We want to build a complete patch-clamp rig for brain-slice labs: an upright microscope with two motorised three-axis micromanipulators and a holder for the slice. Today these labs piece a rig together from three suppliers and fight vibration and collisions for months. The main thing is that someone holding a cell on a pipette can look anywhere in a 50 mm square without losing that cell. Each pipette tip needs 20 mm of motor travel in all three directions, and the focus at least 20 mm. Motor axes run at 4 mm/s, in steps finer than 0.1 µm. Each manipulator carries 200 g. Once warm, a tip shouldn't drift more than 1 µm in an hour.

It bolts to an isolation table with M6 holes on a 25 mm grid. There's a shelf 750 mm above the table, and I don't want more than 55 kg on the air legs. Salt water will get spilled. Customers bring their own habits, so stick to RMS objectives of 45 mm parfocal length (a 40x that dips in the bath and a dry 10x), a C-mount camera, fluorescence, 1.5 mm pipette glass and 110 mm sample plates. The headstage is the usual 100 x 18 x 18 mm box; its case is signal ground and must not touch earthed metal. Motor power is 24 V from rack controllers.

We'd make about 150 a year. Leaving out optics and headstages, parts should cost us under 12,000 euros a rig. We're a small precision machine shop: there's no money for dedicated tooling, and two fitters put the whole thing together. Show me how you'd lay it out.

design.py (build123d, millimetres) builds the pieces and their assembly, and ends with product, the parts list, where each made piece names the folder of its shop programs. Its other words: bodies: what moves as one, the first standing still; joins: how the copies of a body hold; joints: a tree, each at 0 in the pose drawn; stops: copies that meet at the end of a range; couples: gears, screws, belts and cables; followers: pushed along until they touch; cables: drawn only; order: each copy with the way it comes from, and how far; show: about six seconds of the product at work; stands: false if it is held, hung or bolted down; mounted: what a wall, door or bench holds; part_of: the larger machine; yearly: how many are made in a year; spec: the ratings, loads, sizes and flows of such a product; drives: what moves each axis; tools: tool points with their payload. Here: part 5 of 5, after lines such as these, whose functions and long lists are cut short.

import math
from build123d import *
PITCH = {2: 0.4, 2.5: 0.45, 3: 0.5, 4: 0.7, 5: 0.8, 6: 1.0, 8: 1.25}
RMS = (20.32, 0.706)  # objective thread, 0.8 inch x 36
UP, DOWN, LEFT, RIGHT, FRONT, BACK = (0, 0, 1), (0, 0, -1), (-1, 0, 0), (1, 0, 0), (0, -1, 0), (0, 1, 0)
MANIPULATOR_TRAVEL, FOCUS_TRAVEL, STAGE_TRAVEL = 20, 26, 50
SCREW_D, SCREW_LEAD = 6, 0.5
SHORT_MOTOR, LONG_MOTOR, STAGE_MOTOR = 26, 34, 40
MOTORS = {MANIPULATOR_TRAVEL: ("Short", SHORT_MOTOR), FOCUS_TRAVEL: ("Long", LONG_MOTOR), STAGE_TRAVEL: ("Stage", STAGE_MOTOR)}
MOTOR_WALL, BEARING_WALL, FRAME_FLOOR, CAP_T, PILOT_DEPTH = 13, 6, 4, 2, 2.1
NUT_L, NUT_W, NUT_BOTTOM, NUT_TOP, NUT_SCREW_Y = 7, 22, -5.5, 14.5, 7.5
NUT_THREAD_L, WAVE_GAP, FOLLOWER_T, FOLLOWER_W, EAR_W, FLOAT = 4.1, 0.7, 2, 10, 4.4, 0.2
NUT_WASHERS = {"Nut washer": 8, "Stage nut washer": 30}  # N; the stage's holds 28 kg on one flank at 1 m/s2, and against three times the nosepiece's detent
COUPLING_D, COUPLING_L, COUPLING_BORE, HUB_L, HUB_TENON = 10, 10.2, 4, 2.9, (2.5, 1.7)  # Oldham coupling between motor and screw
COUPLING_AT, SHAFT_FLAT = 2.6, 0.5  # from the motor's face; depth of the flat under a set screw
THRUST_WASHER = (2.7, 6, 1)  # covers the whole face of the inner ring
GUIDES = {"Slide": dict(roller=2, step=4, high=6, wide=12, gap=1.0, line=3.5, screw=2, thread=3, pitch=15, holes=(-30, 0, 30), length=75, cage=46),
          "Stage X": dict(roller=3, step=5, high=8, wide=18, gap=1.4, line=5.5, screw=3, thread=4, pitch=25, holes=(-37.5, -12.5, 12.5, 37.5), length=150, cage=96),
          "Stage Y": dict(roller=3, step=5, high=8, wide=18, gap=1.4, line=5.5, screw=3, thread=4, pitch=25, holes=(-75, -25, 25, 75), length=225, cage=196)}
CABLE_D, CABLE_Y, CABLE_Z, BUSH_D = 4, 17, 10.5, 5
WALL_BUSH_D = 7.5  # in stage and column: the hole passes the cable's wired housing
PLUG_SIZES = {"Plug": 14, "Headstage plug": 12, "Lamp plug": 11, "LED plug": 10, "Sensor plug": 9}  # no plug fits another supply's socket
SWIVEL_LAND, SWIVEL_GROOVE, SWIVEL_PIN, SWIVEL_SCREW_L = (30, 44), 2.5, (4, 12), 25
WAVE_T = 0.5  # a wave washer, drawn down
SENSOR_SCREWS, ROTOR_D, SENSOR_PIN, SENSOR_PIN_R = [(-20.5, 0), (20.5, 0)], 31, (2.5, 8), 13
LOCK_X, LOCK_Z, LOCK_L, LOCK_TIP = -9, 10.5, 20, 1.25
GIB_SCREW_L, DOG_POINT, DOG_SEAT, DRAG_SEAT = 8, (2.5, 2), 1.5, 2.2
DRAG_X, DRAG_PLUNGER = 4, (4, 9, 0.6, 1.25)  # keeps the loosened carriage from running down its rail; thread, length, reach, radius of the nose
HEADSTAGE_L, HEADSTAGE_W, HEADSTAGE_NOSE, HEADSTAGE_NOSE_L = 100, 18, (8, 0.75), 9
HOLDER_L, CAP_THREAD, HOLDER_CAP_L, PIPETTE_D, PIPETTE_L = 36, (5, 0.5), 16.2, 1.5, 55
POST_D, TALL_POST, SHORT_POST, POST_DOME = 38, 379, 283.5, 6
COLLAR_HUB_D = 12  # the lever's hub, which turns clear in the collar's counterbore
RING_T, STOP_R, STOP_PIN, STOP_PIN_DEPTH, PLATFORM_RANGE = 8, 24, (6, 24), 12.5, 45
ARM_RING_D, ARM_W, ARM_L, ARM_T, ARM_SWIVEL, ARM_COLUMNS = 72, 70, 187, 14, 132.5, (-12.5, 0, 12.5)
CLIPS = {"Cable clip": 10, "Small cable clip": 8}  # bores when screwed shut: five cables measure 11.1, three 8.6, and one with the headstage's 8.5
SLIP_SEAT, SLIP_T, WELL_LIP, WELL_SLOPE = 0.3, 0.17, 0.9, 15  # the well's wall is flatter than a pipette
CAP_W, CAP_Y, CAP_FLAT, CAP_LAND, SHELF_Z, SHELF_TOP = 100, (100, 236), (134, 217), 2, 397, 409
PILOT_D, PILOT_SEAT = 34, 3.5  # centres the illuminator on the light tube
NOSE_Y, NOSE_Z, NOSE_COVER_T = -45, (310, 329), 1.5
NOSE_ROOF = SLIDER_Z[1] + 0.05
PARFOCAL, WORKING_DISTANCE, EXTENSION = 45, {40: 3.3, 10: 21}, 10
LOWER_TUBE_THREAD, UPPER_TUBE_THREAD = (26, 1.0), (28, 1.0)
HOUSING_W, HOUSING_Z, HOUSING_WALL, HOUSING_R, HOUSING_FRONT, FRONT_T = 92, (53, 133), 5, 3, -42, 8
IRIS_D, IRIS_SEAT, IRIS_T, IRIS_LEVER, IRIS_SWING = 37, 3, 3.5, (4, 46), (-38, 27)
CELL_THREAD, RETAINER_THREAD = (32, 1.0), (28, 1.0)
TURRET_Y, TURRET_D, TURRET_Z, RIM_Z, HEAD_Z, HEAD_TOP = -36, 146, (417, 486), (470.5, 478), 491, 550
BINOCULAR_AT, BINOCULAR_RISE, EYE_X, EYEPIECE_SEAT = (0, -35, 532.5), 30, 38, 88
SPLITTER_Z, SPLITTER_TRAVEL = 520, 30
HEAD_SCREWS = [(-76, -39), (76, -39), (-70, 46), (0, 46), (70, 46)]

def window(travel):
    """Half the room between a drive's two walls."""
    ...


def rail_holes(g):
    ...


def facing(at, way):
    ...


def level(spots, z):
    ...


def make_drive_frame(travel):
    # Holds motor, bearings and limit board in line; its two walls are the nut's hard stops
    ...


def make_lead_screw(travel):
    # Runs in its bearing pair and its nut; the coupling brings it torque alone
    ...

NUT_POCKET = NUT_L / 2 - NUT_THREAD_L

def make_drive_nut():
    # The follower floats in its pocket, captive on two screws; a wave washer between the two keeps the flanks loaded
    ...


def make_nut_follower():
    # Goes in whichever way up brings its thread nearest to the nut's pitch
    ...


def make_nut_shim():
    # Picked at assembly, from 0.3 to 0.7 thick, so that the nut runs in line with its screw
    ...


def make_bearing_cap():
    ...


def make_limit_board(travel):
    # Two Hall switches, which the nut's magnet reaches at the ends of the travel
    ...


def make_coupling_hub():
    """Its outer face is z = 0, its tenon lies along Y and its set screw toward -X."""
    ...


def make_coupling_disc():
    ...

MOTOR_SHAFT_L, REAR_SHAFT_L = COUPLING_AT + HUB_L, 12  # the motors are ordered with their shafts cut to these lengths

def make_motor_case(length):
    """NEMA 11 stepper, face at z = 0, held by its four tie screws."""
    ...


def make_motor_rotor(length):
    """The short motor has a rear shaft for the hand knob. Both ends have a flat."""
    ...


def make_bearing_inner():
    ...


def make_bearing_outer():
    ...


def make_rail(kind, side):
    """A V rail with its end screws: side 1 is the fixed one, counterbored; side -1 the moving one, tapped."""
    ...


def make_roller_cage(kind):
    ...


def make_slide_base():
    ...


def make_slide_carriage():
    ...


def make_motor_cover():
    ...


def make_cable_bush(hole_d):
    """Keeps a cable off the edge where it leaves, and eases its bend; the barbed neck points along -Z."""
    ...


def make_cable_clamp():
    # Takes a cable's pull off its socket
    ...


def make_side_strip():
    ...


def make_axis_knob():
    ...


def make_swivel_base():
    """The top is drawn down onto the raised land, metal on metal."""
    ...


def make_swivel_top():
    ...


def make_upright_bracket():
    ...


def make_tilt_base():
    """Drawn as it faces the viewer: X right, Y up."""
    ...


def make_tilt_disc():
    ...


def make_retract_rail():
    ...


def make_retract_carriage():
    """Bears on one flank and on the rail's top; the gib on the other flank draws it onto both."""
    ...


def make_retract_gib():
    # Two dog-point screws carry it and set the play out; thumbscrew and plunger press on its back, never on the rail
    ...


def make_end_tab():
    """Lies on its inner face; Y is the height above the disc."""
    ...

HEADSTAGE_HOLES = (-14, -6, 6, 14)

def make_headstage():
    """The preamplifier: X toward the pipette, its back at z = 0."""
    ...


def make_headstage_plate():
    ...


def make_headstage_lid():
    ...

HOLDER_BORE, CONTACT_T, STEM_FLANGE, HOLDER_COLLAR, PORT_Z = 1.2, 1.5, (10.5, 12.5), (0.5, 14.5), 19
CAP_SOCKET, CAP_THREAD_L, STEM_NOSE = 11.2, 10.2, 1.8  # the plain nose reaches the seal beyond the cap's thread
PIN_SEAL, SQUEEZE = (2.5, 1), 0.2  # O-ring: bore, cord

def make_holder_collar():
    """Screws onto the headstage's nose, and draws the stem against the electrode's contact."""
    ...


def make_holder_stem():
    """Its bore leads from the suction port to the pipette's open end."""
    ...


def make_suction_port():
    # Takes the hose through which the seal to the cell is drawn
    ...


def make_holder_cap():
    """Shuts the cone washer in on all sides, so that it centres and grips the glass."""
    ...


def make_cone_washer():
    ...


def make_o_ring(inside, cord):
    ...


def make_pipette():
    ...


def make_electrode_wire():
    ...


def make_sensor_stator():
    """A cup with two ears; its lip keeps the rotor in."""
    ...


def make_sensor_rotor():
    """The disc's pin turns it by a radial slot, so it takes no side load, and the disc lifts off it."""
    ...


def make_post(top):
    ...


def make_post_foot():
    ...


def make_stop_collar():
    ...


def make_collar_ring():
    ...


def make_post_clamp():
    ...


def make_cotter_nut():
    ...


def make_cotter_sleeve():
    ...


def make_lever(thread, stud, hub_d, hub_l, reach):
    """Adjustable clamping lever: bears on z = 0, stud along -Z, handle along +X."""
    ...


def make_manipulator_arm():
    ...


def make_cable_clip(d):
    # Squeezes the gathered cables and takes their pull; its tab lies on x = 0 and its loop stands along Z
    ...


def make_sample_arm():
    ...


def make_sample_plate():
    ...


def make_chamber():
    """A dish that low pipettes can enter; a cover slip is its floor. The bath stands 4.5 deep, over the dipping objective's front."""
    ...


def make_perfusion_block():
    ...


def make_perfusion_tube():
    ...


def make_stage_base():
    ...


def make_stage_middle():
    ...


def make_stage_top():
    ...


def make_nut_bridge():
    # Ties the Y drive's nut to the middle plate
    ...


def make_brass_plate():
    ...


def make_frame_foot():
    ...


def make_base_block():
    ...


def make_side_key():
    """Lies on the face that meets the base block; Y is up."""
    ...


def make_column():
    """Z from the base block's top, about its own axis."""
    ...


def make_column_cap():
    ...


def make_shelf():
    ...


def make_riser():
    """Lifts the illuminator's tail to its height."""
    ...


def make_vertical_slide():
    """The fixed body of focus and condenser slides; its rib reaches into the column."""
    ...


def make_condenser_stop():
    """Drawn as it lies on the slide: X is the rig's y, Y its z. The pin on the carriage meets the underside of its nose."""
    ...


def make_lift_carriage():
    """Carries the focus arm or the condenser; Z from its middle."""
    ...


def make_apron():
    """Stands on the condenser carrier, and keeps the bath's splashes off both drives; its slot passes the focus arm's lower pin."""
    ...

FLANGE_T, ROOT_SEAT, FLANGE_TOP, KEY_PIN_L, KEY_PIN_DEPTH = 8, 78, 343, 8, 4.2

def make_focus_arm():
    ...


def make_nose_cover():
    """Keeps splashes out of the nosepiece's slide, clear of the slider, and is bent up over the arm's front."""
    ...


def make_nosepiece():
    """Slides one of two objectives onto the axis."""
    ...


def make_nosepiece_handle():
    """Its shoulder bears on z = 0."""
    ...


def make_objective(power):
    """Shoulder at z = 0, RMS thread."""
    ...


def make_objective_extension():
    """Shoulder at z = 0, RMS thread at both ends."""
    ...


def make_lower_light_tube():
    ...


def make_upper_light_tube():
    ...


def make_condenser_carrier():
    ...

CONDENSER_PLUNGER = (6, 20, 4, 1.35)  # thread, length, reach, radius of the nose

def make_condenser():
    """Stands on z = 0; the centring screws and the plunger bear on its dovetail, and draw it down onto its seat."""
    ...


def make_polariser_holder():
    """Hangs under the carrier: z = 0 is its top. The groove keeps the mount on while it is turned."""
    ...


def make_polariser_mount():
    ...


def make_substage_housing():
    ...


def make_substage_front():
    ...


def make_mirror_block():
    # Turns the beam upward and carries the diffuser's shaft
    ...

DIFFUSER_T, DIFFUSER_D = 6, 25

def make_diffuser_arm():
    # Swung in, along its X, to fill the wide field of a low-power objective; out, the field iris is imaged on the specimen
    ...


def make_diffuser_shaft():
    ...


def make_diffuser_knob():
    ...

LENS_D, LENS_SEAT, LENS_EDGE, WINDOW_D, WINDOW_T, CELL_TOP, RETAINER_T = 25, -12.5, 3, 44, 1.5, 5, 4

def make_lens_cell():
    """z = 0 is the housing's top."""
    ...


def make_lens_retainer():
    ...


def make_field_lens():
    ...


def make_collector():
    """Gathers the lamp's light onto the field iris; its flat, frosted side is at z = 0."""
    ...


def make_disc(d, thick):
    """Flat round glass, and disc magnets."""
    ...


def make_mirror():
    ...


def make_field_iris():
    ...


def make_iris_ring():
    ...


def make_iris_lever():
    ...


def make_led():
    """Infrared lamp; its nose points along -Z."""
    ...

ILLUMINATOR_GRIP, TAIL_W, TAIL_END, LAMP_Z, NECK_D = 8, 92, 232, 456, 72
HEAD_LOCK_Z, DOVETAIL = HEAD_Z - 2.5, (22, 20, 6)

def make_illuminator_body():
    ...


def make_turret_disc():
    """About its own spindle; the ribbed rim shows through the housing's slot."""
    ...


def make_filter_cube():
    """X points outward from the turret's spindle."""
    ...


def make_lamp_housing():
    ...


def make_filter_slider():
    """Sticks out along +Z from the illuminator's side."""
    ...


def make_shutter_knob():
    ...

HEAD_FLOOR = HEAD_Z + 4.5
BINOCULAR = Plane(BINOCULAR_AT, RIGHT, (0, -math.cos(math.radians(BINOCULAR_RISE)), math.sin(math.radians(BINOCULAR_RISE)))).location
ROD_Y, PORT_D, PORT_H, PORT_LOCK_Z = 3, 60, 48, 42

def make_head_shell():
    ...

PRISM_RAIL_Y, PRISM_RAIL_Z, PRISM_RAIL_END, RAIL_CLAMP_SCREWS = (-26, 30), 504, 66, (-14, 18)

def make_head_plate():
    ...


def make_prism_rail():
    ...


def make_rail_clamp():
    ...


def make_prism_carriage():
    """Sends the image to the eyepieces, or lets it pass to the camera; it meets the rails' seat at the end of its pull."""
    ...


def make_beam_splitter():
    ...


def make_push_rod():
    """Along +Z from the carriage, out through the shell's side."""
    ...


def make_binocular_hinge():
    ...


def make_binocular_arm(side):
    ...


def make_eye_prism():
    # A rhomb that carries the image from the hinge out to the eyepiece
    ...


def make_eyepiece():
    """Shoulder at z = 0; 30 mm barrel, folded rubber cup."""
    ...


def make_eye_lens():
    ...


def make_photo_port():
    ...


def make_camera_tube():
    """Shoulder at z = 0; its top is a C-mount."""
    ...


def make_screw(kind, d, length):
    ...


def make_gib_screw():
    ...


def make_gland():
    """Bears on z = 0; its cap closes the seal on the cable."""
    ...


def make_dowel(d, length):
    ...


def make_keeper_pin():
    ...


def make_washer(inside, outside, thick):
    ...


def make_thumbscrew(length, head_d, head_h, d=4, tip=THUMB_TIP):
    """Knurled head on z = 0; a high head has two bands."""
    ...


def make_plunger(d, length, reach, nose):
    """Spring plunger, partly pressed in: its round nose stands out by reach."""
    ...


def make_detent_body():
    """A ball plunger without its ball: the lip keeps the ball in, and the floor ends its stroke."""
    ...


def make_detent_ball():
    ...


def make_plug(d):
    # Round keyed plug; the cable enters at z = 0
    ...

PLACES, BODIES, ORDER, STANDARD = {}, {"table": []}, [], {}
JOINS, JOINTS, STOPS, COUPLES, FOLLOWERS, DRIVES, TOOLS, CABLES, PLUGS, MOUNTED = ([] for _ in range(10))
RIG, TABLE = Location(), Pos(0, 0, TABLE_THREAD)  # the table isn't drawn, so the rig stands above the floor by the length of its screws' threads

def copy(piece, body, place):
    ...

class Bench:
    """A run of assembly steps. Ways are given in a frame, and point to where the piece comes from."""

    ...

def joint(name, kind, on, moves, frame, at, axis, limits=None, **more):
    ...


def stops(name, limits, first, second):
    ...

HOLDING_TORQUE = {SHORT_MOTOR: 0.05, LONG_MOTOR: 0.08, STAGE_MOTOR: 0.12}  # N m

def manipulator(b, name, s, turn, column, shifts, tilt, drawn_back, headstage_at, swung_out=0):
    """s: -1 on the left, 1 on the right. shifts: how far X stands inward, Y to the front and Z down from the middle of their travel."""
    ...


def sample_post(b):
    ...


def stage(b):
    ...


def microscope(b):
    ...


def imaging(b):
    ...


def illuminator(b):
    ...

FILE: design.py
def head(b):
    """The trinocular head, as its maker puts it together, and the camera tube and eyepieces that go on it."""
    scope, inside, shell = "stage X", Bench("head"), Bench("head shell")
    plate = inside.fit("Head base plate", scope, RIG)
    JOINS.append([inside.fit("Tube lens", scope, RIG, Pos(0, 0, HEAD_Z - 3), UP, 25), plate, "glue"])
    runner = Bench("prism carriage")
    carriage = runner.fit("Prism carriage", "splitter", RIG)
    JOINS.append([runner.fit("Beam splitter", "splitter", RIG, travel=10), carriage, "glue"])
    runner.put([copy("Prism rail", scope, Pos(0, y, PRISM_RAIL_Z)) for y in PRISM_RAIL_Y], RIG, LEFT, 130)
    inside.take(runner, RIG, UP, 20)
    for s in (-1, 1):
        at_clamp = Pos(s * (PRISM_RAIL_END - 4), 0, PRISM_RAIL_Z + 3)
        inside.fit("Rail clamp", scope, at_clamp, travel=10)
        inside.screws("Button", 3, 6, scope, at_clamp, [(0, y, 1.5) for y in RAIL_CLAMP_SCREWS], UP)
    unit = [copy("Head shell", scope, RIG), copy("Photo port", scope, Pos(0, 0, HEAD_TOP))] + [copy(piece, scope, BINOCULAR) for piece in ("Binocular hinge", "Left binocular arm", "Right binocular arm")]
    shell.put(unit + [copy("Eye prism", scope, BINOCULAR * Rot(0, 0, turn)) for turn in (0, 180)], RIG, UP, 10)
    inside.take(shell, RIG, UP, 55)
    inside.screws("Button", 3, 8, scope, RIG, level(HEAD_SCREWS, HEAD_Z + 2), DOWN)
    inside.fit("Push rod", "splitter", RIG, facing((-28, ROD_Y, SPLITTER_Z), LEFT), LEFT, 70)
    b.take(inside, RIG, UP, 20)
    b.screws("Set", 3, 12, scope, RIG, [(DOVETAIL[0] - 0.8 + 12, 0, HEAD_LOCK_Z)], RIGHT)
    joint("splitter", "slide", scope, "splitter", RIG, (0, 0, PRISM_RAIL_Z), LEFT, (0, SPLITTER_TRAVEL), holds_by=[carriage, plate])
    stops("splitter", (0, SPLITTER_TRAVEL), carriage, plate)
    b.fit("Camera tube", scope, RIG, Pos(0, 0, HEAD_TOP + PORT_H), UP, 20)
    b.screws("Set", 4, 10, scope, RIG, [(0, 29, HEAD_TOP + PORT_LOCK_Z)], BACK)
    for s, arm in ((-1, unit[3]), (1, unit[4])):
        eyepiece = b.put([copy(piece, scope, BINOCULAR * Pos(s * EYE_X, 0, EYEPIECE_SEAT)) for piece in ("Eyepiece", "Eye lens")], BINOCULAR, UP, 30)
        JOINS.append([eyepiece[0], arm, "rests"])


RIGHT_SWUNG_OUT = 3
main = Bench()
stage(main)
microscope(main)
later = Bench()
manipulator(later, "left", -1, turn=4, column=0, shifts=(4, 3, 0), tilt=18, drawn_back=2, headstage_at=4)
manipulator(later, "right", 1, turn=2, column=ARM_COLUMNS[2], shifts=(0, -5, -4), tilt=20, drawn_back=9, headstage_at=-4, swung_out=RIGHT_SWUNG_OUT)
main.take(sample_post(main), RIG, UP, 130)
main.steps += later.steps
imaging(main)
illuminator(main)
head(main)
main.put(PLUGS, RIG, UP, 10)
ORDER += main.steps


def copies(piece, shape):
    return [shape.moved(place) for place in PLACES[piece]]


if __name__ == "__main__":
    assembly = Compound(children=[
        *copies("Stage base", make_stage_base()),  # Stage base
        *copies("Drive nut", make_drive_nut()),  # Drive nut
        *copies("Nut washer", make_washer(6.4, FOLLOWER_W, WAVE_GAP)),  # Nut washer
        *copies("Stage nut washer", make_washer(6.4, FOLLOWER_W, WAVE_GAP)),  # Stage nut washer
        *copies("Nut follower", make_nut_follower()),  # Nut follower
        *copies("Magnet 3x2", make_disc(3, 2)),  # Magnet 3x2
        *copies("Drive frame 50", make_drive_frame(STAGE_TRAVEL)),  # Drive frame 50
        *copies("Limit board 50", make_limit_board(STAGE_TRAVEL)),  # Limit board 50
        *copies("Bearing outer ring", make_bearing_outer()),  # Bearing outer ring
        *copies("Bearing inner ring", make_bearing_inner()),  # Bearing inner ring
        *copies("Bearing cap", make_bearing_cap()),  # Bearing cap
        *copies("Thrust washer", make_washer(*THRUST_WASHER)),  # Thrust washer
        *copies("Lead screw 50", make_lead_screw(STAGE_TRAVEL)),  # Lead screw 50
        *copies("Coupling hub", make_coupling_hub()),  # Coupling hub
        *copies("Coupling disc", make_coupling_disc()),  # Coupling disc
        *copies("Stage motor case", make_motor_case(STAGE_MOTOR)),  # Stage motor case
        *copies("Stage motor rotor", make_motor_rotor(STAGE_MOTOR)),  # Stage motor rotor
        *copies("Long motor case", make_motor_case(LONG_MOTOR)),  # Long motor case
        *copies("Long motor rotor", make_motor_rotor(LONG_MOTOR)),  # Long motor rotor
        *copies("Nut shim", make_nut_shim()),  # Nut shim
        *copies("Stage Y fixed rail", make_rail("Stage Y", 1)),  # Stage Y fixed rail
        *copies("Stage Y roller cage", make_roller_cage("Stage Y")),  # Stage Y roller cage
        *copies("Stage Y moving rail", make_rail("Stage Y", -1)),  # Stage Y moving rail
        *copies("Stage middle plate", make_stage_middle()),  # Stage middle plate
        *copies("Cable bush", make_cable_bush(BUSH_D)),  # Cable bush
        *copies("Wall bush", make_cable_bush(WALL_BUSH_D)),  # Wall bush
        *copies("Cable clamp", make_cable_clamp()),  # Cable clamp
        *copies("Cable gland", make_gland()),  # Cable gland
        *copies("Nut bridge", make_nut_bridge()),  # Nut bridge
        *copies("Stage X fixed rail", make_rail("Stage X", 1)),  # Stage X fixed rail
        *copies("Stage X roller cage", make_roller_cage("Stage X")),  # Stage X roller cage
        *copies("Stage X moving rail", make_rail("Stage X", -1)),  # Stage X moving rail
        *copies("Stage top plate", make_stage_top()),  # Stage top plate
        *copies("Brass plate", make_brass_plate()),  # Brass plate
        *copies("Stage screw", make_screw("Cap", 6, 12)),  # Stage screw
        *copies("Plug", make_plug(PLUG_SIZES["Plug"])),  # Plug
        *copies("Headstage plug", make_plug(PLUG_SIZES["Headstage plug"])),  # Headstage plug
        *copies("Lamp plug", make_plug(PLUG_SIZES["Lamp plug"])),  # Lamp plug
        *copies("LED plug", make_plug(PLUG_SIZES["LED plug"])),  # LED plug
        *copies("Sensor plug", make_plug(PLUG_SIZES["Sensor plug"])),  # Sensor plug
        *copies("Base block", make_base_block()),  # Base block
        *copies("Column", make_column()),  # Column
        *copies("Frame foot", make_frame_foot()),  # Frame foot
        *copies("Side key", make_side_key()),  # Side key
        *copies("Field iris", make_field_iris()),  # Field iris
        *copies("Iris ring", make_iris_ring()),  # Iris ring
        *copies("Collector lens", make_collector()),  # Collector lens
        *copies("Infrared lamp", make_led()),  # Infrared lamp
        *copies("Vertical slide", make_vertical_slide()),  # Vertical slide
        *copies("Drive frame 26", make_drive_frame(FOCUS_TRAVEL)),  # Drive frame 26
        *copies("Limit board 26", make_limit_board(FOCUS_TRAVEL)),  # Limit board 26
        *copies("Lead screw 26", make_lead_screw(FOCUS_TRAVEL)),  # Lead screw 26
        *copies("Slide fixed rail", make_rail("Slide", 1)),  # Slide fixed rail
        *copies("Slide roller cage", make_roller_cage("Slide")),  # Slide roller cage
        *copies("Slide moving rail", make_rail("Slide", -1)),  # Slide moving rail
        *copies("Lift carriage", make_lift_carriage()),  # Lift carriage
        *copies("Condenser stop", make_condenser_stop()),  # Condenser stop
        *copies("Apron", make_apron()),  # Apron
        *copies("Substage housing", make_substage_housing()),  # Substage housing
        *copies("Mirror block", make_mirror_block()),  # Mirror block
        *copies("Mirror", make_mirror()),  # Mirror
        *copies("Diffuser arm", make_diffuser_arm()),  # Diffuser arm
        *copies("Diffuser glass", make_disc(DIFFUSER_D, 2)),  # Diffuser glass
        *copies("Diffuser shaft", make_diffuser_shaft()),  # Diffuser shaft
        *copies("Substage front", make_substage_front()),  # Substage front
        *copies("Wave washer M6", make_washer(6.4, 12, WAVE_T)),  # Wave washer M6
        *copies("Diffuser knob", make_diffuser_knob()),  # Diffuser knob
        *copies("Lens cell", make_lens_cell()),  # Lens cell
        *copies("Field lens", make_field_lens()),  # Field lens
        *copies("Lens retainer", make_lens_retainer()),  # Lens retainer
        *copies("Window", make_disc(WINDOW_D, WINDOW_T)),  # Window
        *copies("Iris lever", make_iris_lever()),  # Iris lever
        *copies("Condenser carrier", make_condenser_carrier()),  # Condenser carrier
        *copies("Polariser holder", make_polariser_holder()),  # Polariser holder
        *copies("Polariser mount", make_polariser_mount()),  # Polariser mount
        *copies("Polariser", make_disc(40, 1.8)),  # Polariser
        *copies("Polariser thumbscrew", make_thumbscrew(16, 14, 9)),  # Polariser thumbscrew
        *copies("Condenser plunger", make_plunger(*CONDENSER_PLUNGER)),  # Condenser plunger
        *copies("Condenser", make_condenser()),  # Condenser
        *copies("Centring screw", make_thumbscrew(30, 14, 9)),  # Centring screw
        *copies("Plunger thumbscrew", make_thumbscrew(20, 14, 9)),  # Plunger thumbscrew
        *copies("Post foot", make_post_foot()),  # Post foot
        *copies("Tall post", make_post(TALL_POST)),  # Tall post
        *copies("Table screw", make_screw("Cap", 6, 16)),  # Table screw
        *copies("Stop collar", make_stop_collar()),  # Stop collar
        *copies("Stop pin", make_dowel(*STOP_PIN)),  # Stop pin
        *copies("Collar ring", make_collar_ring()),  # Collar ring
        *copies("Collar lever", make_lever(5, 25, COLLAR_HUB_D, 24, 38)),  # Collar lever
        *copies("Post clamp", make_post_clamp()),  # Post clamp
        *copies("Cotter nut", make_cotter_nut()),  # Cotter nut
        *copies("Keeper pin", make_keeper_pin()),  # Keeper pin
        *copies("Cotter sleeve", make_cotter_sleeve()),  # Cotter sleeve
        *copies("Clamp lever", make_lever(6, 50, 15, 20, 62)),  # Clamp lever
        *copies("Manipulator arm", make_manipulator_arm()),  # Manipulator arm
        *copies("Cable clip", make_cable_clip(CLIPS["Cable clip"])),  # Cable clip
        *copies("Small cable clip", make_cable_clip(CLIPS["Small cable clip"])),  # Small cable clip
        *copies("Swivel base", make_swivel_base()),  # Swivel base
        *copies("Swivel top", make_swivel_top()),  # Swivel top
        *copies("Swivel screw", make_thumbscrew(SWIVEL_SCREW_L, 24, 5, d=6)),  # Swivel screw
        *copies("Drive frame 20", make_drive_frame(MANIPULATOR_TRAVEL)),  # Drive frame 20
        *copies("Limit board 20", make_limit_board(MANIPULATOR_TRAVEL)),  # Limit board 20
        *copies("Lead screw 20", make_lead_screw(MANIPULATOR_TRAVEL)),  # Lead screw 20
        *copies("Short motor case", make_motor_case(SHORT_MOTOR)),  # Short motor case
        *copies("Short motor rotor", make_motor_rotor(SHORT_MOTOR)),  # Short motor rotor
        *copies("Slide base", make_slide_base()),  # Slide base
        *copies("Motor cover", make_motor_cover()),  # Motor cover
        *copies("Green knob", make_axis_knob()),  # Green knob
        *copies("Slide carriage", make_slide_carriage()),  # Slide carriage
        *copies("Blue knob", make_axis_knob()),  # Blue knob
        *copies("Side strip", make_side_strip()),  # Side strip
        *copies("Upright bracket", make_upright_bracket()),  # Upright bracket
        *copies("Red knob", make_axis_knob()),  # Red knob
        *copies("Tilt base", make_tilt_base()),  # Tilt base
        *copies("Angle sensor stator", make_sensor_stator()),  # Angle sensor stator
        *copies("Angle sensor rotor", make_sensor_rotor()),  # Angle sensor rotor
        *copies("Tilt disc", make_tilt_disc()),  # Tilt disc
        *copies("Washer M5", make_washer(5.3, 10, 1)),  # Washer M5
        *copies("Wave washer M5", make_washer(5.3, 10, WAVE_T)),  # Wave washer M5
        *copies("Retract rail", make_retract_rail()),  # Retract rail
        *copies("Retract carriage", make_retract_carriage()),  # Retract carriage
        *copies("Retract gib", make_retract_gib()),  # Retract gib
        *copies("Gib screw", make_gib_screw()),  # Gib screw
        *copies("Headstage", make_headstage()),  # Headstage
        *copies("Headstage lid", make_headstage_lid()),  # Headstage lid
        *copies("Headstage plate", make_headstage_plate()),  # Headstage plate
        *copies("Holder stem", make_holder_stem()),  # Holder stem
        *copies("Holder collar", make_holder_collar()),  # Holder collar
        *copies("Suction port", make_suction_port()),  # Suction port
        *copies("Pin seal", make_o_ring(*PIN_SEAL)),  # Pin seal
        *copies("Electrode wire", make_electrode_wire()),  # Electrode wire
        *copies("Pipette seal", make_cone_washer()),  # Pipette seal
        *copies("Holder cap", make_holder_cap()),  # Holder cap
        *copies("Pipette", make_pipette()),  # Pipette
        *copies("End tab", make_end_tab()),  # End tab
        *copies("Drag plunger", make_plunger(*DRAG_PLUNGER)),  # Drag plunger
        *copies("Retract thumbscrew", make_thumbscrew(LOCK_L, 15, 8, tip=LOCK_TIP)),  # Retract thumbscrew
        *copies("Short post", make_post(SHORT_POST)),  # Short post
        *copies("Sample arm", make_sample_arm()),  # Sample arm
        *copies("Sample plate", make_sample_plate()),  # Sample plate
        *copies("Plate thumbscrew", make_thumbscrew(8, 12, 4)),  # Plate thumbscrew

        *copies("Chamber", make_chamber()),  # Chamber
        *copies("Cover slip", make_disc(30, SLIP_T)),  # Cover slip
        *copies("Perfusion block", make_perfusion_block()),  # Perfusion block
        *copies("Magnet 6x2", make_disc(6, 2)),  # Magnet 6x2
        *copies("Perfusion tube", make_perfusion_tube()),  # Perfusion tube
        *copies("Focus arm", make_focus_arm()),  # Focus arm
        *copies("Nosepiece", make_nosepiece()),  # Nosepiece
        *copies("Nose cover", make_nose_cover()),  # Nose cover
        *copies("Nosepiece handle", make_nosepiece_handle()),  # Nosepiece handle
        *copies("Nosepiece plunger", make_detent_body()),  # Nosepiece plunger
        *copies("Nosepiece plunger ball", make_detent_ball()),  # Nosepiece plunger ball
        *copies("Objective extension", make_objective_extension()),  # Objective extension
        *copies("Dipping objective", make_objective(40)),  # Dipping objective
        *copies("Search objective", make_objective(10)),  # Search objective
        *copies("Lower light tube", make_lower_light_tube()),  # Lower light tube
        *copies("Column cap", make_column_cap()),  # Column cap
        *copies("Shelf", make_shelf()),  # Shelf
        *copies("Upper light tube", make_upper_light_tube()),  # Upper light tube
        *copies("Riser", make_riser()),  # Riser
        *copies("Illuminator body", make_illuminator_body()),  # Illuminator body
        *copies("Turret disc", make_turret_disc()),  # Turret disc
        *copies("Lamp housing", make_lamp_housing()),  # Lamp housing
        *copies("Filter cube", make_filter_cube()),  # Filter cube
        *copies("Filter slider", make_filter_slider()),  # Filter slider
        *copies("Shutter knob", make_shutter_knob()),  # Shutter knob
        *copies("Head base plate", make_head_plate()),  # Head base plate
        *copies("Tube lens", make_disc(30, 6)),  # Tube lens
        *copies("Prism carriage", make_prism_carriage()),  # Prism carriage
        *copies("Beam splitter", make_beam_splitter()),  # Beam splitter
        *copies("Prism rail", make_prism_rail()),  # Prism rail
        *copies("Rail clamp", make_rail_clamp()),  # Rail clamp
        *copies("Head shell", make_head_shell()),  # Head shell
        *copies("Photo port", make_photo_port()),  # Photo port
        *copies("Binocular hinge", make_binocular_hinge()),  # Binocular hinge
        *copies("Left binocular arm", make_binocular_arm(-1)),  # Left binocular arm
        *copies("Right binocular arm", make_binocular_arm(1)),  # Right binocular arm
        *copies("Eye prism", make_eye_prism()),  # Eye prism
        *copies("Push rod", make_push_rod()),  # Push rod
        *copies("Camera tube", make_camera_tube()),  # Camera tube
        *copies("Eyepiece", make_eyepiece()),  # Eyepiece
        *copies("Eye lens", make_eye_lens()),  # Eye lens
        *copies("Pan screw M2x5", make_screw("Pan", 2, 5)),  # Pan screw M2x5
        *copies("Pan screw M2x4", make_screw("Pan", 2, 4)),  # Pan screw M2x4
        *copies("Button screw M3x6", make_screw("Button", 3, 6)),  # Button screw M3x6
        *copies("Cap screw M2.5x35", make_screw("Cap", 2.5, 35)),  # Cap screw M2.5x35
        *copies("Cap screw M2.5x40", make_screw("Cap", 2.5, 40)),  # Cap screw M2.5x40
        *copies("Set screw M2x3", make_screw("Set", 2, 3)),  # Set screw M2x3
        *copies("Set screw M2.5x3", make_screw("Set", 2.5, 3)),  # Set screw M2.5x3
        *copies("Countersunk screw M3x8", make_screw("Countersunk", 3, 8)),  # Countersunk screw M3x8
        *copies("Cap screw M3x10", make_screw("Cap", 3, 10)),  # Cap screw M3x10
        *copies("Countersunk screw M4x12", make_screw("Countersunk", 4, 12)),  # Countersunk screw M4x12
        *copies("Set screw M4x5", make_screw("Set", 4, 5)),  # Set screw M4x5
        *copies("Countersunk screw M3x16", make_screw("Countersunk", 3, 16)),  # Countersunk screw M3x16
        *copies("Button screw M3x8", make_screw("Button", 3, 8)),  # Button screw M3x8
        *copies("Cap screw M4x16", make_screw("Cap", 4, 16)),  # Cap screw M4x16
        *copies("Set screw M3x8", make_screw("Set", 3, 8)),  # Set screw M3x8
        *copies("Dowel 5x16", make_dowel(5, 16)),  # Dowel 5x16
        *copies("Cap screw M6x40", make_screw("Cap", 6, 40)),  # Cap screw M6x40
        *copies("Cap screw M6x20", make_screw("Cap", 6, 20)),  # Cap screw M6x20
        *copies("Cap screw M3x12", make_screw("Cap", 3, 12)),  # Cap screw M3x12
        *copies("Set screw M4x16", make_screw("Set", 4, 16)),  # Set screw M4x16
        *copies("Cap screw M2x8", make_screw("Cap", 2, 8)),  # Cap screw M2x8
        *copies("Cap screw M3x16", make_screw("Cap", 3, 16)),  # Cap screw M3x16
        *copies("Cap screw M6x16", make_screw("Cap", 6, 16)),  # Cap screw M6x16
        *copies("Dowel 3x12", make_dowel(3, 12)),  # Dowel 3x12
        *copies("Set screw M3x4", make_screw("Set", 3, 4)),  # Set screw M3x4
        *copies("Button screw M3x10", make_screw("Button", 3, 10)),  # Button screw M3x10
        *copies("Set screw M3x6", make_screw("Set", 3, 6)),  # Set screw M3x6
        *copies("Dowel 2.5x8", make_dowel(*SENSOR_PIN)),  # Dowel 2.5x8
        *copies("Button screw M3x14", make_screw("Button", 3, 14)),  # Button screw M3x14
        *copies("Cap screw M8x30", make_screw("Cap", 8, 30)),  # Cap screw M8x30
        *copies("Button screw M4x8", make_screw("Button", 4, 8)),  # Button screw M4x8
        *copies("Cap screw M5x12", make_screw("Cap", 5, 12)),  # Cap screw M5x12
        *copies("Dowel 4x12", make_dowel(*SWIVEL_PIN)),  # Dowel 4x12
        *copies("Dowel 3x10", make_dowel(3, 10)),  # Dowel 3x10
        *copies("Dowel 3x8", make_dowel(3, KEY_PIN_L)),  # Dowel 3x8
        *copies("Cap screw M2.5x30", make_screw("Cap", 2.5, 30)),  # Cap screw M2.5x30
        *copies("Button screw M2.5x6", make_screw("Button", 2.5, 6)),  # Button screw M2.5x6
        *copies("Cap screw M4x10", make_screw("Cap", 4, 10)),  # Cap screw M4x10
        *copies("Set screw M2.5x4", make_screw("Set", 2.5, 4)),  # Set screw M2.5x4
        *copies("Button screw M2.5x4", make_screw("Button", 2.5, 4)),  # Button screw M2.5x4
        *copies("Button screw M5x16", make_screw("Button", 5, 16)),  # Button screw M5x16
        *copies("Cap screw M3x6", make_screw("Cap", 3, 6)),  # Cap screw M3x6
        *copies("Countersunk screw M3x12", make_screw("Countersunk", 3, 12)),  # Countersunk screw M3x12
        *copies("Cap screw M2.5x10", make_screw("Cap", 2.5, 10)),  # Cap screw M2.5x10
        *copies("Cap screw M4x45", make_screw("Cap", 4, 45)),  # Cap screw M4x45
        *copies("Dowel 5x30", make_dowel(5, 30)),  # Dowel 5x30
        *copies("Cap screw M6x30", make_screw("Cap", 6, 30)),  # Cap screw M6x30
        *copies("Set screw M3x12", make_screw("Set", 3, 12)),  # Set screw M3x12
        *copies("Set screw M4x10", make_screw("Set", 4, 10)),  # Set screw M4x10
    ])

ALUMINIUM, STAINLESS, ACETAL = "aluminium 6061-T6", "stainless steel 303", "acetal (POM)"
BLACK, BRIGHT, WHITE, OPTICS_BLACK = "#26252c anodised aluminium", "#c8c9cc anodised aluminium", "#f4f4f0 paint", "#1b1a1f paint"
MADE = {
    (ALUMINIUM, BLACK): ["Stage base", "Stage middle plate", "Stage top plate", "Nut bridge", "Base block", "Column cap", "Shelf", "Vertical slide", "Lift carriage", "Focus arm", "Lower light tube",
                         "Upper light tube", "Condenser carrier", "Polariser mount", "Substage housing", "Mirror block", "Diffuser arm", "Diffuser knob", "Lens cell", "Lens retainer",
                         "Drive frame 20", "Drive frame 26", "Drive frame 50", "Bearing cap", "Slide base", "Slide carriage", "Motor cover", "Swivel base", "Swivel top", "Upright bracket", "Tilt base",
                         "Tilt disc", "Retract carriage", "End tab", "Post foot", "Stop collar", "Post clamp", "Manipulator arm", "Sample arm", "Riser", "Perfusion block"],
    (ALUMINIUM, BRIGHT): ["Frame foot", "Side key", "Side strip", "Retract rail", "Holder collar"],
    (ALUMINIUM, "#e9e9e6 paint"): ["Substage front"],
    ("aluminium 5052-H32", "#e9e9e6 paint"): ["Nose cover"],
    ("aluminium 5052-H32", BLACK): ["Apron"],
    (STAINLESS, "stainless steel"): ["Column", "Tall post", "Short post", "Lead screw 20", "Lead screw 26", "Lead screw 50", "Diffuser shaft"],
    ("stainless steel 430", "stainless steel"): ["Sample plate"],
    ("stainless steel 316", "stainless steel"): ["Perfusion tube", "Suction port"],
    ("stainless steel 304", "stainless steel"): ["Nut shim", "Condenser stop", "Cable clamp"],
    ("phosphor bronze", "bronze"): ["Drive nut", "Nut follower"],
    ("brass C360", "brass"): ["Cotter nut", "Cotter sleeve", "Nosepiece", "Retract gib"],
    ("brass C360", "#26252c paint"): ["Polariser holder"],  # the aluminium mount turns on its bare spigot
    ("brass C260", "brass"): ["Brass plate"],
    (ACETAL, "white plastic"): ["Collar ring", "Holder cap"],
    ("acrylic", "white plastic"): ["Holder stem"],
    ("acrylic", "clear"): ["Chamber"],
    ("FR4", "green plastic"): ["Limit board 20", "Limit board 26", "Limit board 50"],
}
PIECES = {name: {"folder": name.lower().replace(" ", "_"), "material": material, "finish": finish} for (material, finish), names in MADE.items() for name in names}
PIECES |= {colour + " knob": {"folder": "axis_knob", "material": ALUMINIUM, "finish": finish} for colour, finish in (("Red", "#c2222e anodised aluminium"), ("Blue", "#3a7fd0 anodised aluminium"), ("Green", "#2f9a55 anodised aluminium"))}


def thread(male, d, pitch, start, end):
    return {"male": male, "d": d, "pitch": pitch, "from": list(start), "to": list(end)}


def axial(male, size, z0, z1):
    return thread(male, *size, (0, 0, z0), (0, 0, z1))


def bought(name, material, finish, grams, *threads):
    return {"bought": name, "material": material, "finish": finish, "grams": grams, **({"threads": list(threads)} if threads else {})}


LEAD_THREAD = (SCREW_D, SCREW_LEAD)
THREADS = {f"Lead screw {t}": [axial(True, LEAD_THREAD, COUPLING_AT + COUPLING_L - MOTOR_WALL - window(t), window(t))] for t in (MANIPULATOR_TRAVEL, FOCUS_TRAVEL, STAGE_TRAVEL)} | {
    "Drive nut": [thread(False, *LEAD_THREAD, (NUT_POCKET, 0, 0), (NUT_L / 2, 0, 0))],
    "Nut follower": [axial(False, LEAD_THREAD, 0, FOLLOWER_T)],
    "Holder collar": [axial(False, HEADSTAGE_NOSE, HOLDER_COLLAR[0], STEM_FLANGE[0])],
    "Holder stem": [axial(True, CAP_THREAD, HOLDER_L - CAP_SOCKET - 0.3, HOLDER_L - STEM_NOSE)],
    "Holder cap": [axial(False, CAP_THREAD, 0, CAP_THREAD_L)],
    "Lower light tube": [axial(True, LOWER_TUBE_THREAD, -5.5, -1.8)],
    "Focus arm": [axial(False, LOWER_TUBE_THREAD, NOSE_ROOF, NOSE_Z[1])],
    "Upper light tube": [axial(True, UPPER_TUBE_THREAD, 1.8, 8)],
    "Shelf": [axial(False, UPPER_TUBE_THREAD, SHELF_Z, SHELF_TOP - PILOT_SEAT)],
    "Lens cell": [axial(True, CELL_THREAD, -6.5, -1.6), axial(False, RETAINER_THREAD, LENS_SEAT + LENS_EDGE - 0.5, CELL_TOP - WINDOW_T - 0.3)],
    "Lens retainer": [axial(True, RETAINER_THREAD, 0, RETAINER_T)],
    "Substage housing": [axial(False, CELL_THREAD, HOUSING_Z[1] - HOUSING_WALL, HOUSING_Z[1])]}
for name, threads in THREADS.items():
    PIECES[name]["threads"] = threads

for kind, g in GUIDES.items():
    name, grams = f"crossed-roller guide, size {g['roller']}, {g['length']} long, stainless steel", round(g["length"] * g["high"] * (g["wide"] - g["gap"]) / 2 * 0.007)
    PIECES[kind + " fixed rail"] = bought(name, "stainless steel 420", "stainless steel", grams)
    PIECES[kind + " moving rail"] = bought(name, "stainless steel 420", "stainless steel", grams, *(thread(False, g["thread"], PITCH[g["thread"]], (x, -g["line"], -g["high"] / 2), (x, -g["line"], g["high"] / 2)) for x in rail_holes(g)))
    PIECES[kind + " roller cage"] = bought(name, "stainless steel 420", "stainless steel", round(grams / 12, 1))
for (size, length), grams in zip(MOTORS.values(), (80, 110, 128)):
    shafts = f"shaft cut to {MOTOR_SHAFT_L:g} and turned to {COUPLING_BORE} with a flat" + f", rear shaft {REAR_SHAFT_L}" * (length == SHORT_MOTOR)
    name = f"stepper motor NEMA 11, 28 x {length}, 1.8 deg, 24 V 0.67 A, {HOLDING_TORQUE[length]} N m, with through holes, {shafts}"
    PIECES[size + " motor case"] = bought(name, "electrical steel M400-50A", "blackened steel", grams)
    PIECES[size + " motor rotor"] = bought(name, STAINLESS, "steel", grams // 4)
ILLUMINATOR, HEAD = "fluorescence illuminator with six-cube turret, detent and 12 V 20 W LED lamp", "trinocular head with detent"
EYEPIECE, IRIS = "eyepiece 10x, 30 mm barrel", "iris diaphragm 37 with friction ring"
HEADSTAGE, ANGLE_SENSOR = "patch-clamp headstage, 15 V 0.5 W", "hollow-shaft angle sensor, 5 V 10 mA"
DUPLEX = "ball bearing 618/4, 4 x 9 x 2.5, one of a back-to-back duplex pair ground for 15 N of preload, its width within 0.01"
COUPLING = f"Oldham coupling {COUPLING_D} x {COUPLING_L}, bores {COUPLING_BORE}, with anodised hubs and a preloaded disc free of backlash"
BALL_PLUNGER = "spring plunger M4 x 9 with ball, 10 N, stroke 0.8"
M4 = (4, PITCH[4])
PIECES |= STANDARD | {
    "Bearing inner ring": bought(DUPLEX, "bearing steel 100Cr6", "steel", 0.3),
    "Bearing outer ring": bought(DUPLEX, "bearing steel 100Cr6", "steel", 0.7),
    "Coupling hub": bought(COUPLING, "aluminium 7075-T6", BRIGHT, 0.6, thread(False, 2, PITCH[2], (-COUPLING_D / 2, 0, HUB_L / 2), (-COUPLING_BORE / 2, 0, HUB_L / 2))),
    "Coupling disc": bought(COUPLING, ACETAL, "black plastic", 0.4),
    "Cable gland": {"bought": "GLAND M12", "finish": "black plastic"},
    "Gib screw": bought(f"set screw with dog point and locking patch, ISO 4028, M4 x {GIB_SCREW_L}", STAINLESS, "blackened steel", 0.5, axial(True, M4, DOG_POINT[1] - GIB_SCREW_L, 0)),
    "Thrust washer": bought("hardened washer {:g} x {:g} x {:g}".format(*THRUST_WASHER), "spring steel", "steel", 0.2),
    "Magnet 3x2": {"bought": "MAGNET 3x2"},
    "Magnet 6x2": {"bought": "MAGNET 6x2"},
    "Washer M5": {"bought": "ISO7089 M5", "finish": "blackened steel"},
    "Wave washer M6": {"bought": "DIN137 M6"},
    "Wave washer M5": {"bought": "DIN137 M5"},
    **{name: bought(f"wave washer 6.4 x 10, {force} N at 0.7 high", "spring steel", "steel", 0.1) for name, force in NUT_WASHERS.items()},
    "Stop pin": bought("hardened dowel pin 6 x 24, ISO 8734", "bearing steel 100Cr6", "steel", 5.3),
    "Keeper pin": bought("spring pin 3 x 30, ISO 8752", "spring steel", "blackened steel", 1),
    **{name: bought(f"P-clip that closes to {d} mm", "PA6", "black plastic", 1) for name, d in CLIPS.items()},
    "Table screw": {"bought": "ISO4762 M6x16", "finish": "stainless steel", "hosted": True},
    "Stage screw": {"bought": "ISO4762 M6x12", "finish": "stainless steel", "hosted": True},
    "Swivel screw": bought(f"knurled screw DIN 653, M6 x {SWIVEL_SCREW_L}", STAINLESS, "stainless steel", 22, axial(True, (6, PITCH[6]), -SWIVEL_SCREW_L, 0)),
    "Retract thumbscrew": bought(f"knurled screw with flat point, M4 x {LOCK_L}", STAINLESS, "stainless steel", 11, axial(True, M4, -LOCK_L, 0)),
    "Centring screw": bought("knurled screw, M4 x 30", STAINLESS, "stainless steel", 13, axial(True, M4, -30, 0)),
    "Polariser thumbscrew": bought("knurled screw, M4 x 16", STAINLESS, "stainless steel", 12, axial(True, M4, -16, 0)),
    "Plunger thumbscrew": bought("knurled screw, M4 x 20", STAINLESS, "stainless steel", 12, axial(True, M4, -20, 0)),
    "Cable bush": bought("cable bush for 4 mm cable", "rubber NBR", "black rubber", 0.2),
    "Wall bush": bought("split cable bush for 4 mm cable in a 7.5 mm hole", "rubber NBR", "black rubber", 0.4),
    "Plug": bought("round keyed plug 14, 8 pins, 2 A, with a metal shell that clamps the screen", "brass C360", "nickel", 24),
    "Headstage plug": bought("round keyed plug 12, 10 pins, 1 A, with a metal shell that clamps the screen", "brass C360", "nickel", 18),
    "Lamp plug": bought("round keyed plug 11, 2 pins, 4 A", "PA6", "black plastic", 8),
    "LED plug": bought("round keyed plug 10, 4 pins, 2 A", "PA6", "black plastic", 7),
    "Sensor plug": bought("round keyed plug 9, 3 pins, 1 A", "PA6", "black plastic", 6),
    "Plate thumbscrew": bought("knurled screw, M4 x 8", STAINLESS, "stainless steel", 3, axial(True, M4, -8, 0)),
    "Clamp lever": bought("adjustable clamping lever, M6 x 50", "zinc", "black plastic", 62, axial(True, (6, PITCH[6]), -50, 0)),
    "Collar lever": bought("adjustable clamping lever, M5 x 25", "zinc", "black plastic", 34, axial(True, (5, PITCH[5]), -25, 0)),
    "Condenser plunger": bought("spring plunger M6 x 20 with pin, 12 N, stroke 6", STAINLESS, "stainless steel", 3, axial(True, (6, PITCH[6]), -20, 0)),
    "Nosepiece plunger": bought(BALL_PLUNGER, STAINLESS, "stainless steel", 0.5, axial(True, M4, -9, 0)),
    "Nosepiece plunger ball": bought(BALL_PLUNGER, "stainless steel 420", "stainless steel", 0.06),
    "Nosepiece handle": bought("knurled shoulder screw M3, shoulder 4 x 18", STAINLESS, "stainless steel", 6, axial(True, (3, PITCH[3]), -4, 0)),
    "Drag plunger": bought("spring plunger M4 x 9 with acetal ball, 10 N, stroke 0.8", STAINLESS, "stainless steel", 0.5, axial(True, M4, -9, 0)),
    "Headstage": bought(HEADSTAGE, ALUMINIUM, OPTICS_BLACK, 60, thread(True, *HEADSTAGE_NOSE, (HEADSTAGE_L / 2, 0, HEADSTAGE_W / 2), (HEADSTAGE_L / 2 + HEADSTAGE_NOSE_L, 0, HEADSTAGE_W / 2)),
                        *(thread(False, 3, PITCH[3], (x, 0, 0), (x, 0, 6)) for x in HEADSTAGE_HOLES)),
    "Headstage lid": bought(HEADSTAGE, ALUMINIUM, WHITE, 2),
    "Headstage plate": bought(HEADSTAGE, "acrylic", "clear", 5),
    "Countersunk screw M3x12": {"bought": "ISO10642 M3x12", "material": "PEEK", "finish": "#c4b394 plastic"},  # through that plate: they keep the headstage's case off the manipulator's earth
    "Angle sensor stator": bought(ANGLE_SENSOR, "PBT-GF30", "black plastic", 4),
    "Angle sensor rotor": bought(ANGLE_SENSOR, "PBT-GF30", "black plastic", 2),
    "Pipette": bought("pulled borosilicate pipette 1.5 x 55", "glass", "clear", 0.2),
    "Pipette seal": bought("cone washer for 1.5 mm glass", "silicone", "white rubber", 0.03),
    "Pin seal": {"bought": "ORING {:g}x{:g}".format(*PIN_SEAL), "material": "silicone"},
    "Electrode wire": bought("chlorided silver wire on its contact pin", "copper", "silver", 0.4),
    "Cover slip": bought("cover slip 30 x 0.17", "glass", "clear", 0.3),
    "Window": bought("glass window 44 x 1.5", "glass", "clear", 6),
    "Polariser": bought("glass polariser 40 x 1.8", "glass", "clear", 6),
    "Diffuser glass": bought("ground glass 25 x 2", "glass", "clear", 2.5),
    "Field lens": bought("plano-convex lens 25, focal length 125", "glass", "clear", 5),
    "Collector lens": bought("aspheric condenser lens 25, focal length 20, frosted on its flat side", "glass", "clear", 9),
    "Mirror": bought("first-surface mirror 28 x 34 x 3", "glass", "chrome", 7),
    "Field iris": bought(IRIS, ALUMINIUM, BLACK, 9),
    "Iris ring": bought(IRIS, ALUMINIUM, BLACK, 5, thread(False, 2, PITCH[2], (IRIS_D / 2, 0, 1.5 * IRIS_T), (IRIS_D / 2 - 4, 0, 1.5 * IRIS_T))),
    "Iris lever": bought("screw-in lever for the iris, M2", STAINLESS, "blackened steel", 4.5, axial(True, (2, PITCH[2]), -3, 0)),
    "Infrared lamp": bought("mounted LED 780 nm, 2 V 1.6 W", ALUMINIUM, OPTICS_BLACK, 130),
    "Condenser": bought("oblique-contrast condenser, NA 0.8, working distance 6, with iris and slit", ALUMINIUM, OPTICS_BLACK, 260),
    "Dipping objective": bought("water-dipping objective 40x, RMS", "brass C360", "steel", 95, axial(True, RMS, 0, 4.5)),
    "Search objective": bought("dry objective 10x, working distance 21, RMS", "brass C360", "steel", 55, axial(True, RMS, 0, 4.5)),
    "Objective extension": bought("RMS extension ring, 10 long", "brass C360", "steel", 17, axial(True, RMS, 0, 4.5), axial(False, RMS, -EXTENSION, 5.5 - EXTENSION)),
    "Illuminator body": bought(ILLUMINATOR, "aluminium A380", WHITE, 2300, thread(False, 3, PITCH[3], (DOVETAIL[0], 0, HEAD_LOCK_Z), (NECK_D / 2, 0, HEAD_LOCK_Z))),
    "Turret disc": bought(ILLUMINATOR, "aluminium A380", OPTICS_BLACK, 290),
    "Filter cube": bought(ILLUMINATOR, "aluminium A380", OPTICS_BLACK, 45),
    "Lamp housing": bought(ILLUMINATOR, "aluminium A380", "#4a4850 paint", 320),
    "Filter slider": bought(ILLUMINATOR, "ABS", "black plastic", 3),
    "Shutter knob": bought(ILLUMINATOR, "ABS", "black plastic", 2),
    "Head shell": bought(HEAD, "aluminium A380", WHITE, 460, *(thread(False, 3, PITCH[3], (x, y, HEAD_FLOOR), (x, y, HEAD_FLOOR + 8)) for x, y in HEAD_SCREWS)),
    "Head base plate": bought(HEAD, "aluminium A380", OPTICS_BLACK, 220,
                              *(thread(False, 3, PITCH[3], (s * (PRISM_RAIL_END - 4), y, PRISM_RAIL_Z + 3), (s * (PRISM_RAIL_END - 4), y, PRISM_RAIL_Z - 4)) for s in (-1, 1) for y in RAIL_CLAMP_SCREWS)),
    "Prism carriage": bought(HEAD, "aluminium A380", OPTICS_BLACK, 140, thread(False, 3, PITCH[3], (-28, ROD_Y, SPLITTER_Z), (-20, ROD_Y, SPLITTER_Z))),
    "Beam splitter": bought(HEAD, "glass", "clear", 70),
    "Prism rail": bought(HEAD, "brass C360", "brass", 32),
    "Rail clamp": bought(HEAD, "spring steel", "steel", 6),
    "Push rod": bought(HEAD, STAINLESS, "blackened steel", 11, axial(True, (3, PITCH[3]), -6, 0)),
    "Tube lens": bought(HEAD, "glass", "clear", 11),
    "Photo port": bought(HEAD, ALUMINIUM, OPTICS_BLACK, 230, thread(False, *M4, (0, 19, PORT_LOCK_Z), (0, PORT_D / 2, PORT_LOCK_Z))),
    "Eye prism": bought(HEAD, "glass", "clear", 14),
    "Camera tube": bought("C-mount camera adapter 1x", ALUMINIUM, OPTICS_BLACK, 100),
    "Binocular hinge": bought(HEAD, "aluminium A380", "#3a3940 paint", 150),
    "Left binocular arm": bought(HEAD, "aluminium A380", "#2b2a31 paint", 240),
    "Right binocular arm": bought(HEAD, "aluminium A380", "#2b2a31 paint", 240),
    "Eyepiece": bought(EYEPIECE, ALUMINIUM, "#2b2a35 rubber", 85),
    "Eye lens": bought(EYEPIECE, "glass", "clear", 4),
}

ON_CELL = {"left X": -7.2, "left Y": -0.4, "left Z": 2.3, "right X": 2.9, "right Y": 0.9, "right Z": 4}
DRAWN_BACK = {axis: round(at - {"X": 6, "Y": 0, "Z": 2.1}[axis[-1]], 1) for axis, at in ON_CELL.items()}  # a pipette moves along itself by X and Z together
IN_FOCUS = {"focus": 16.4, "condenser": 8.6}
product = {
    "name": "Patch-clamp microscope with two motorised micromanipulators",
    "yearly": 150,
    "pieces": PIECES,
    "bodies": BODIES,
    "joins": JOINS,
    "joints": JOINTS,
    "stops": STOPS,
    "couples": COUPLES,
    "followers": FOLLOWERS,
    "drives": DRIVES,
    "tools": TOOLS,
    # Supply, from two rack controllers that are not drawn (mains, fused and earthed, with the switch that stops all drives):
    #   24 V 7 A: ten chopper drivers, 0.67 A a phase, one for each stepper: stage X and Y, focus, condenser, and X, Y and Z of each manipulator.
    #     The screws lock themselves, so a motor at rest takes a third of that, and its 0.5 W go into the slide.
    #   5 V 0.2 A: ten limit boards (two inputs each) and two angle sensors (one input each)
    #   Each axis has one screened 4 mm cable to its limit board (four motor cores, 5 V, ground and two limits), and a short lead from there to its motor. Each angle sensor has a cable of its own.
    #     The screen is earthed at one end only, through the plug's shell at the controller, so that it makes no loop with the table. Each supply has a plug of its own size.
    #     A cable comes wired and tested, and is plugged into its board before the drive goes into its bay; a clamp or a gland then grips its jacket. The housings at the boards are not drawn
    #   The headstages (15 V) hang on their amplifiers by the blue leads; the infrared lamp (0.8 A) and the illuminator's lamp (12 V) have their own drivers and cables.
    #   The bath's return electrode, the screening leads to the earth screws and the suction hoses are the user's, and are left out
    "cables": CABLES,
    "order": ORDER,
    "show": [{"move": {"left X": -13, "left Z": -6, "right X": -7, "right Z": -6, "focus": -5}, "seconds": 0.8},
             {"move": {"stage X": 18, "stage Y": -20, "left Z": -9, "left Y": 6, "right Y": 8}, "seconds": 1.2},
             {"move": {"stage X": -18, "stage Y": 20, "left Y": -6, "right Y": -2, "condenser": 5, "right retract": -9, "right platform": -RIGHT_SWUNG_OUT}, "seconds": 1.5},
             {"move": DRAWN_BACK | {"stage X": 0, "stage Y": 0, "focus": 8}, "seconds": 1},
             {"move": IN_FOCUS, "seconds": 0.8},
             {"move": ON_CELL, "seconds": 1.2}],
    "stands": False,
    "mounted": MOUNTED,
    "part_of": "isolation table with M6 holes",  # the rig is a product of its own, bolted to such a table
    "spec": {"grams": 45000,
             "size": [None, None, 660], "volts": 24,
             "loads": [{"on": headstage, "newtons": 2, "way": list(DOWN)} for headstage in ("Headstage-1", "Headstage-2")]},
}
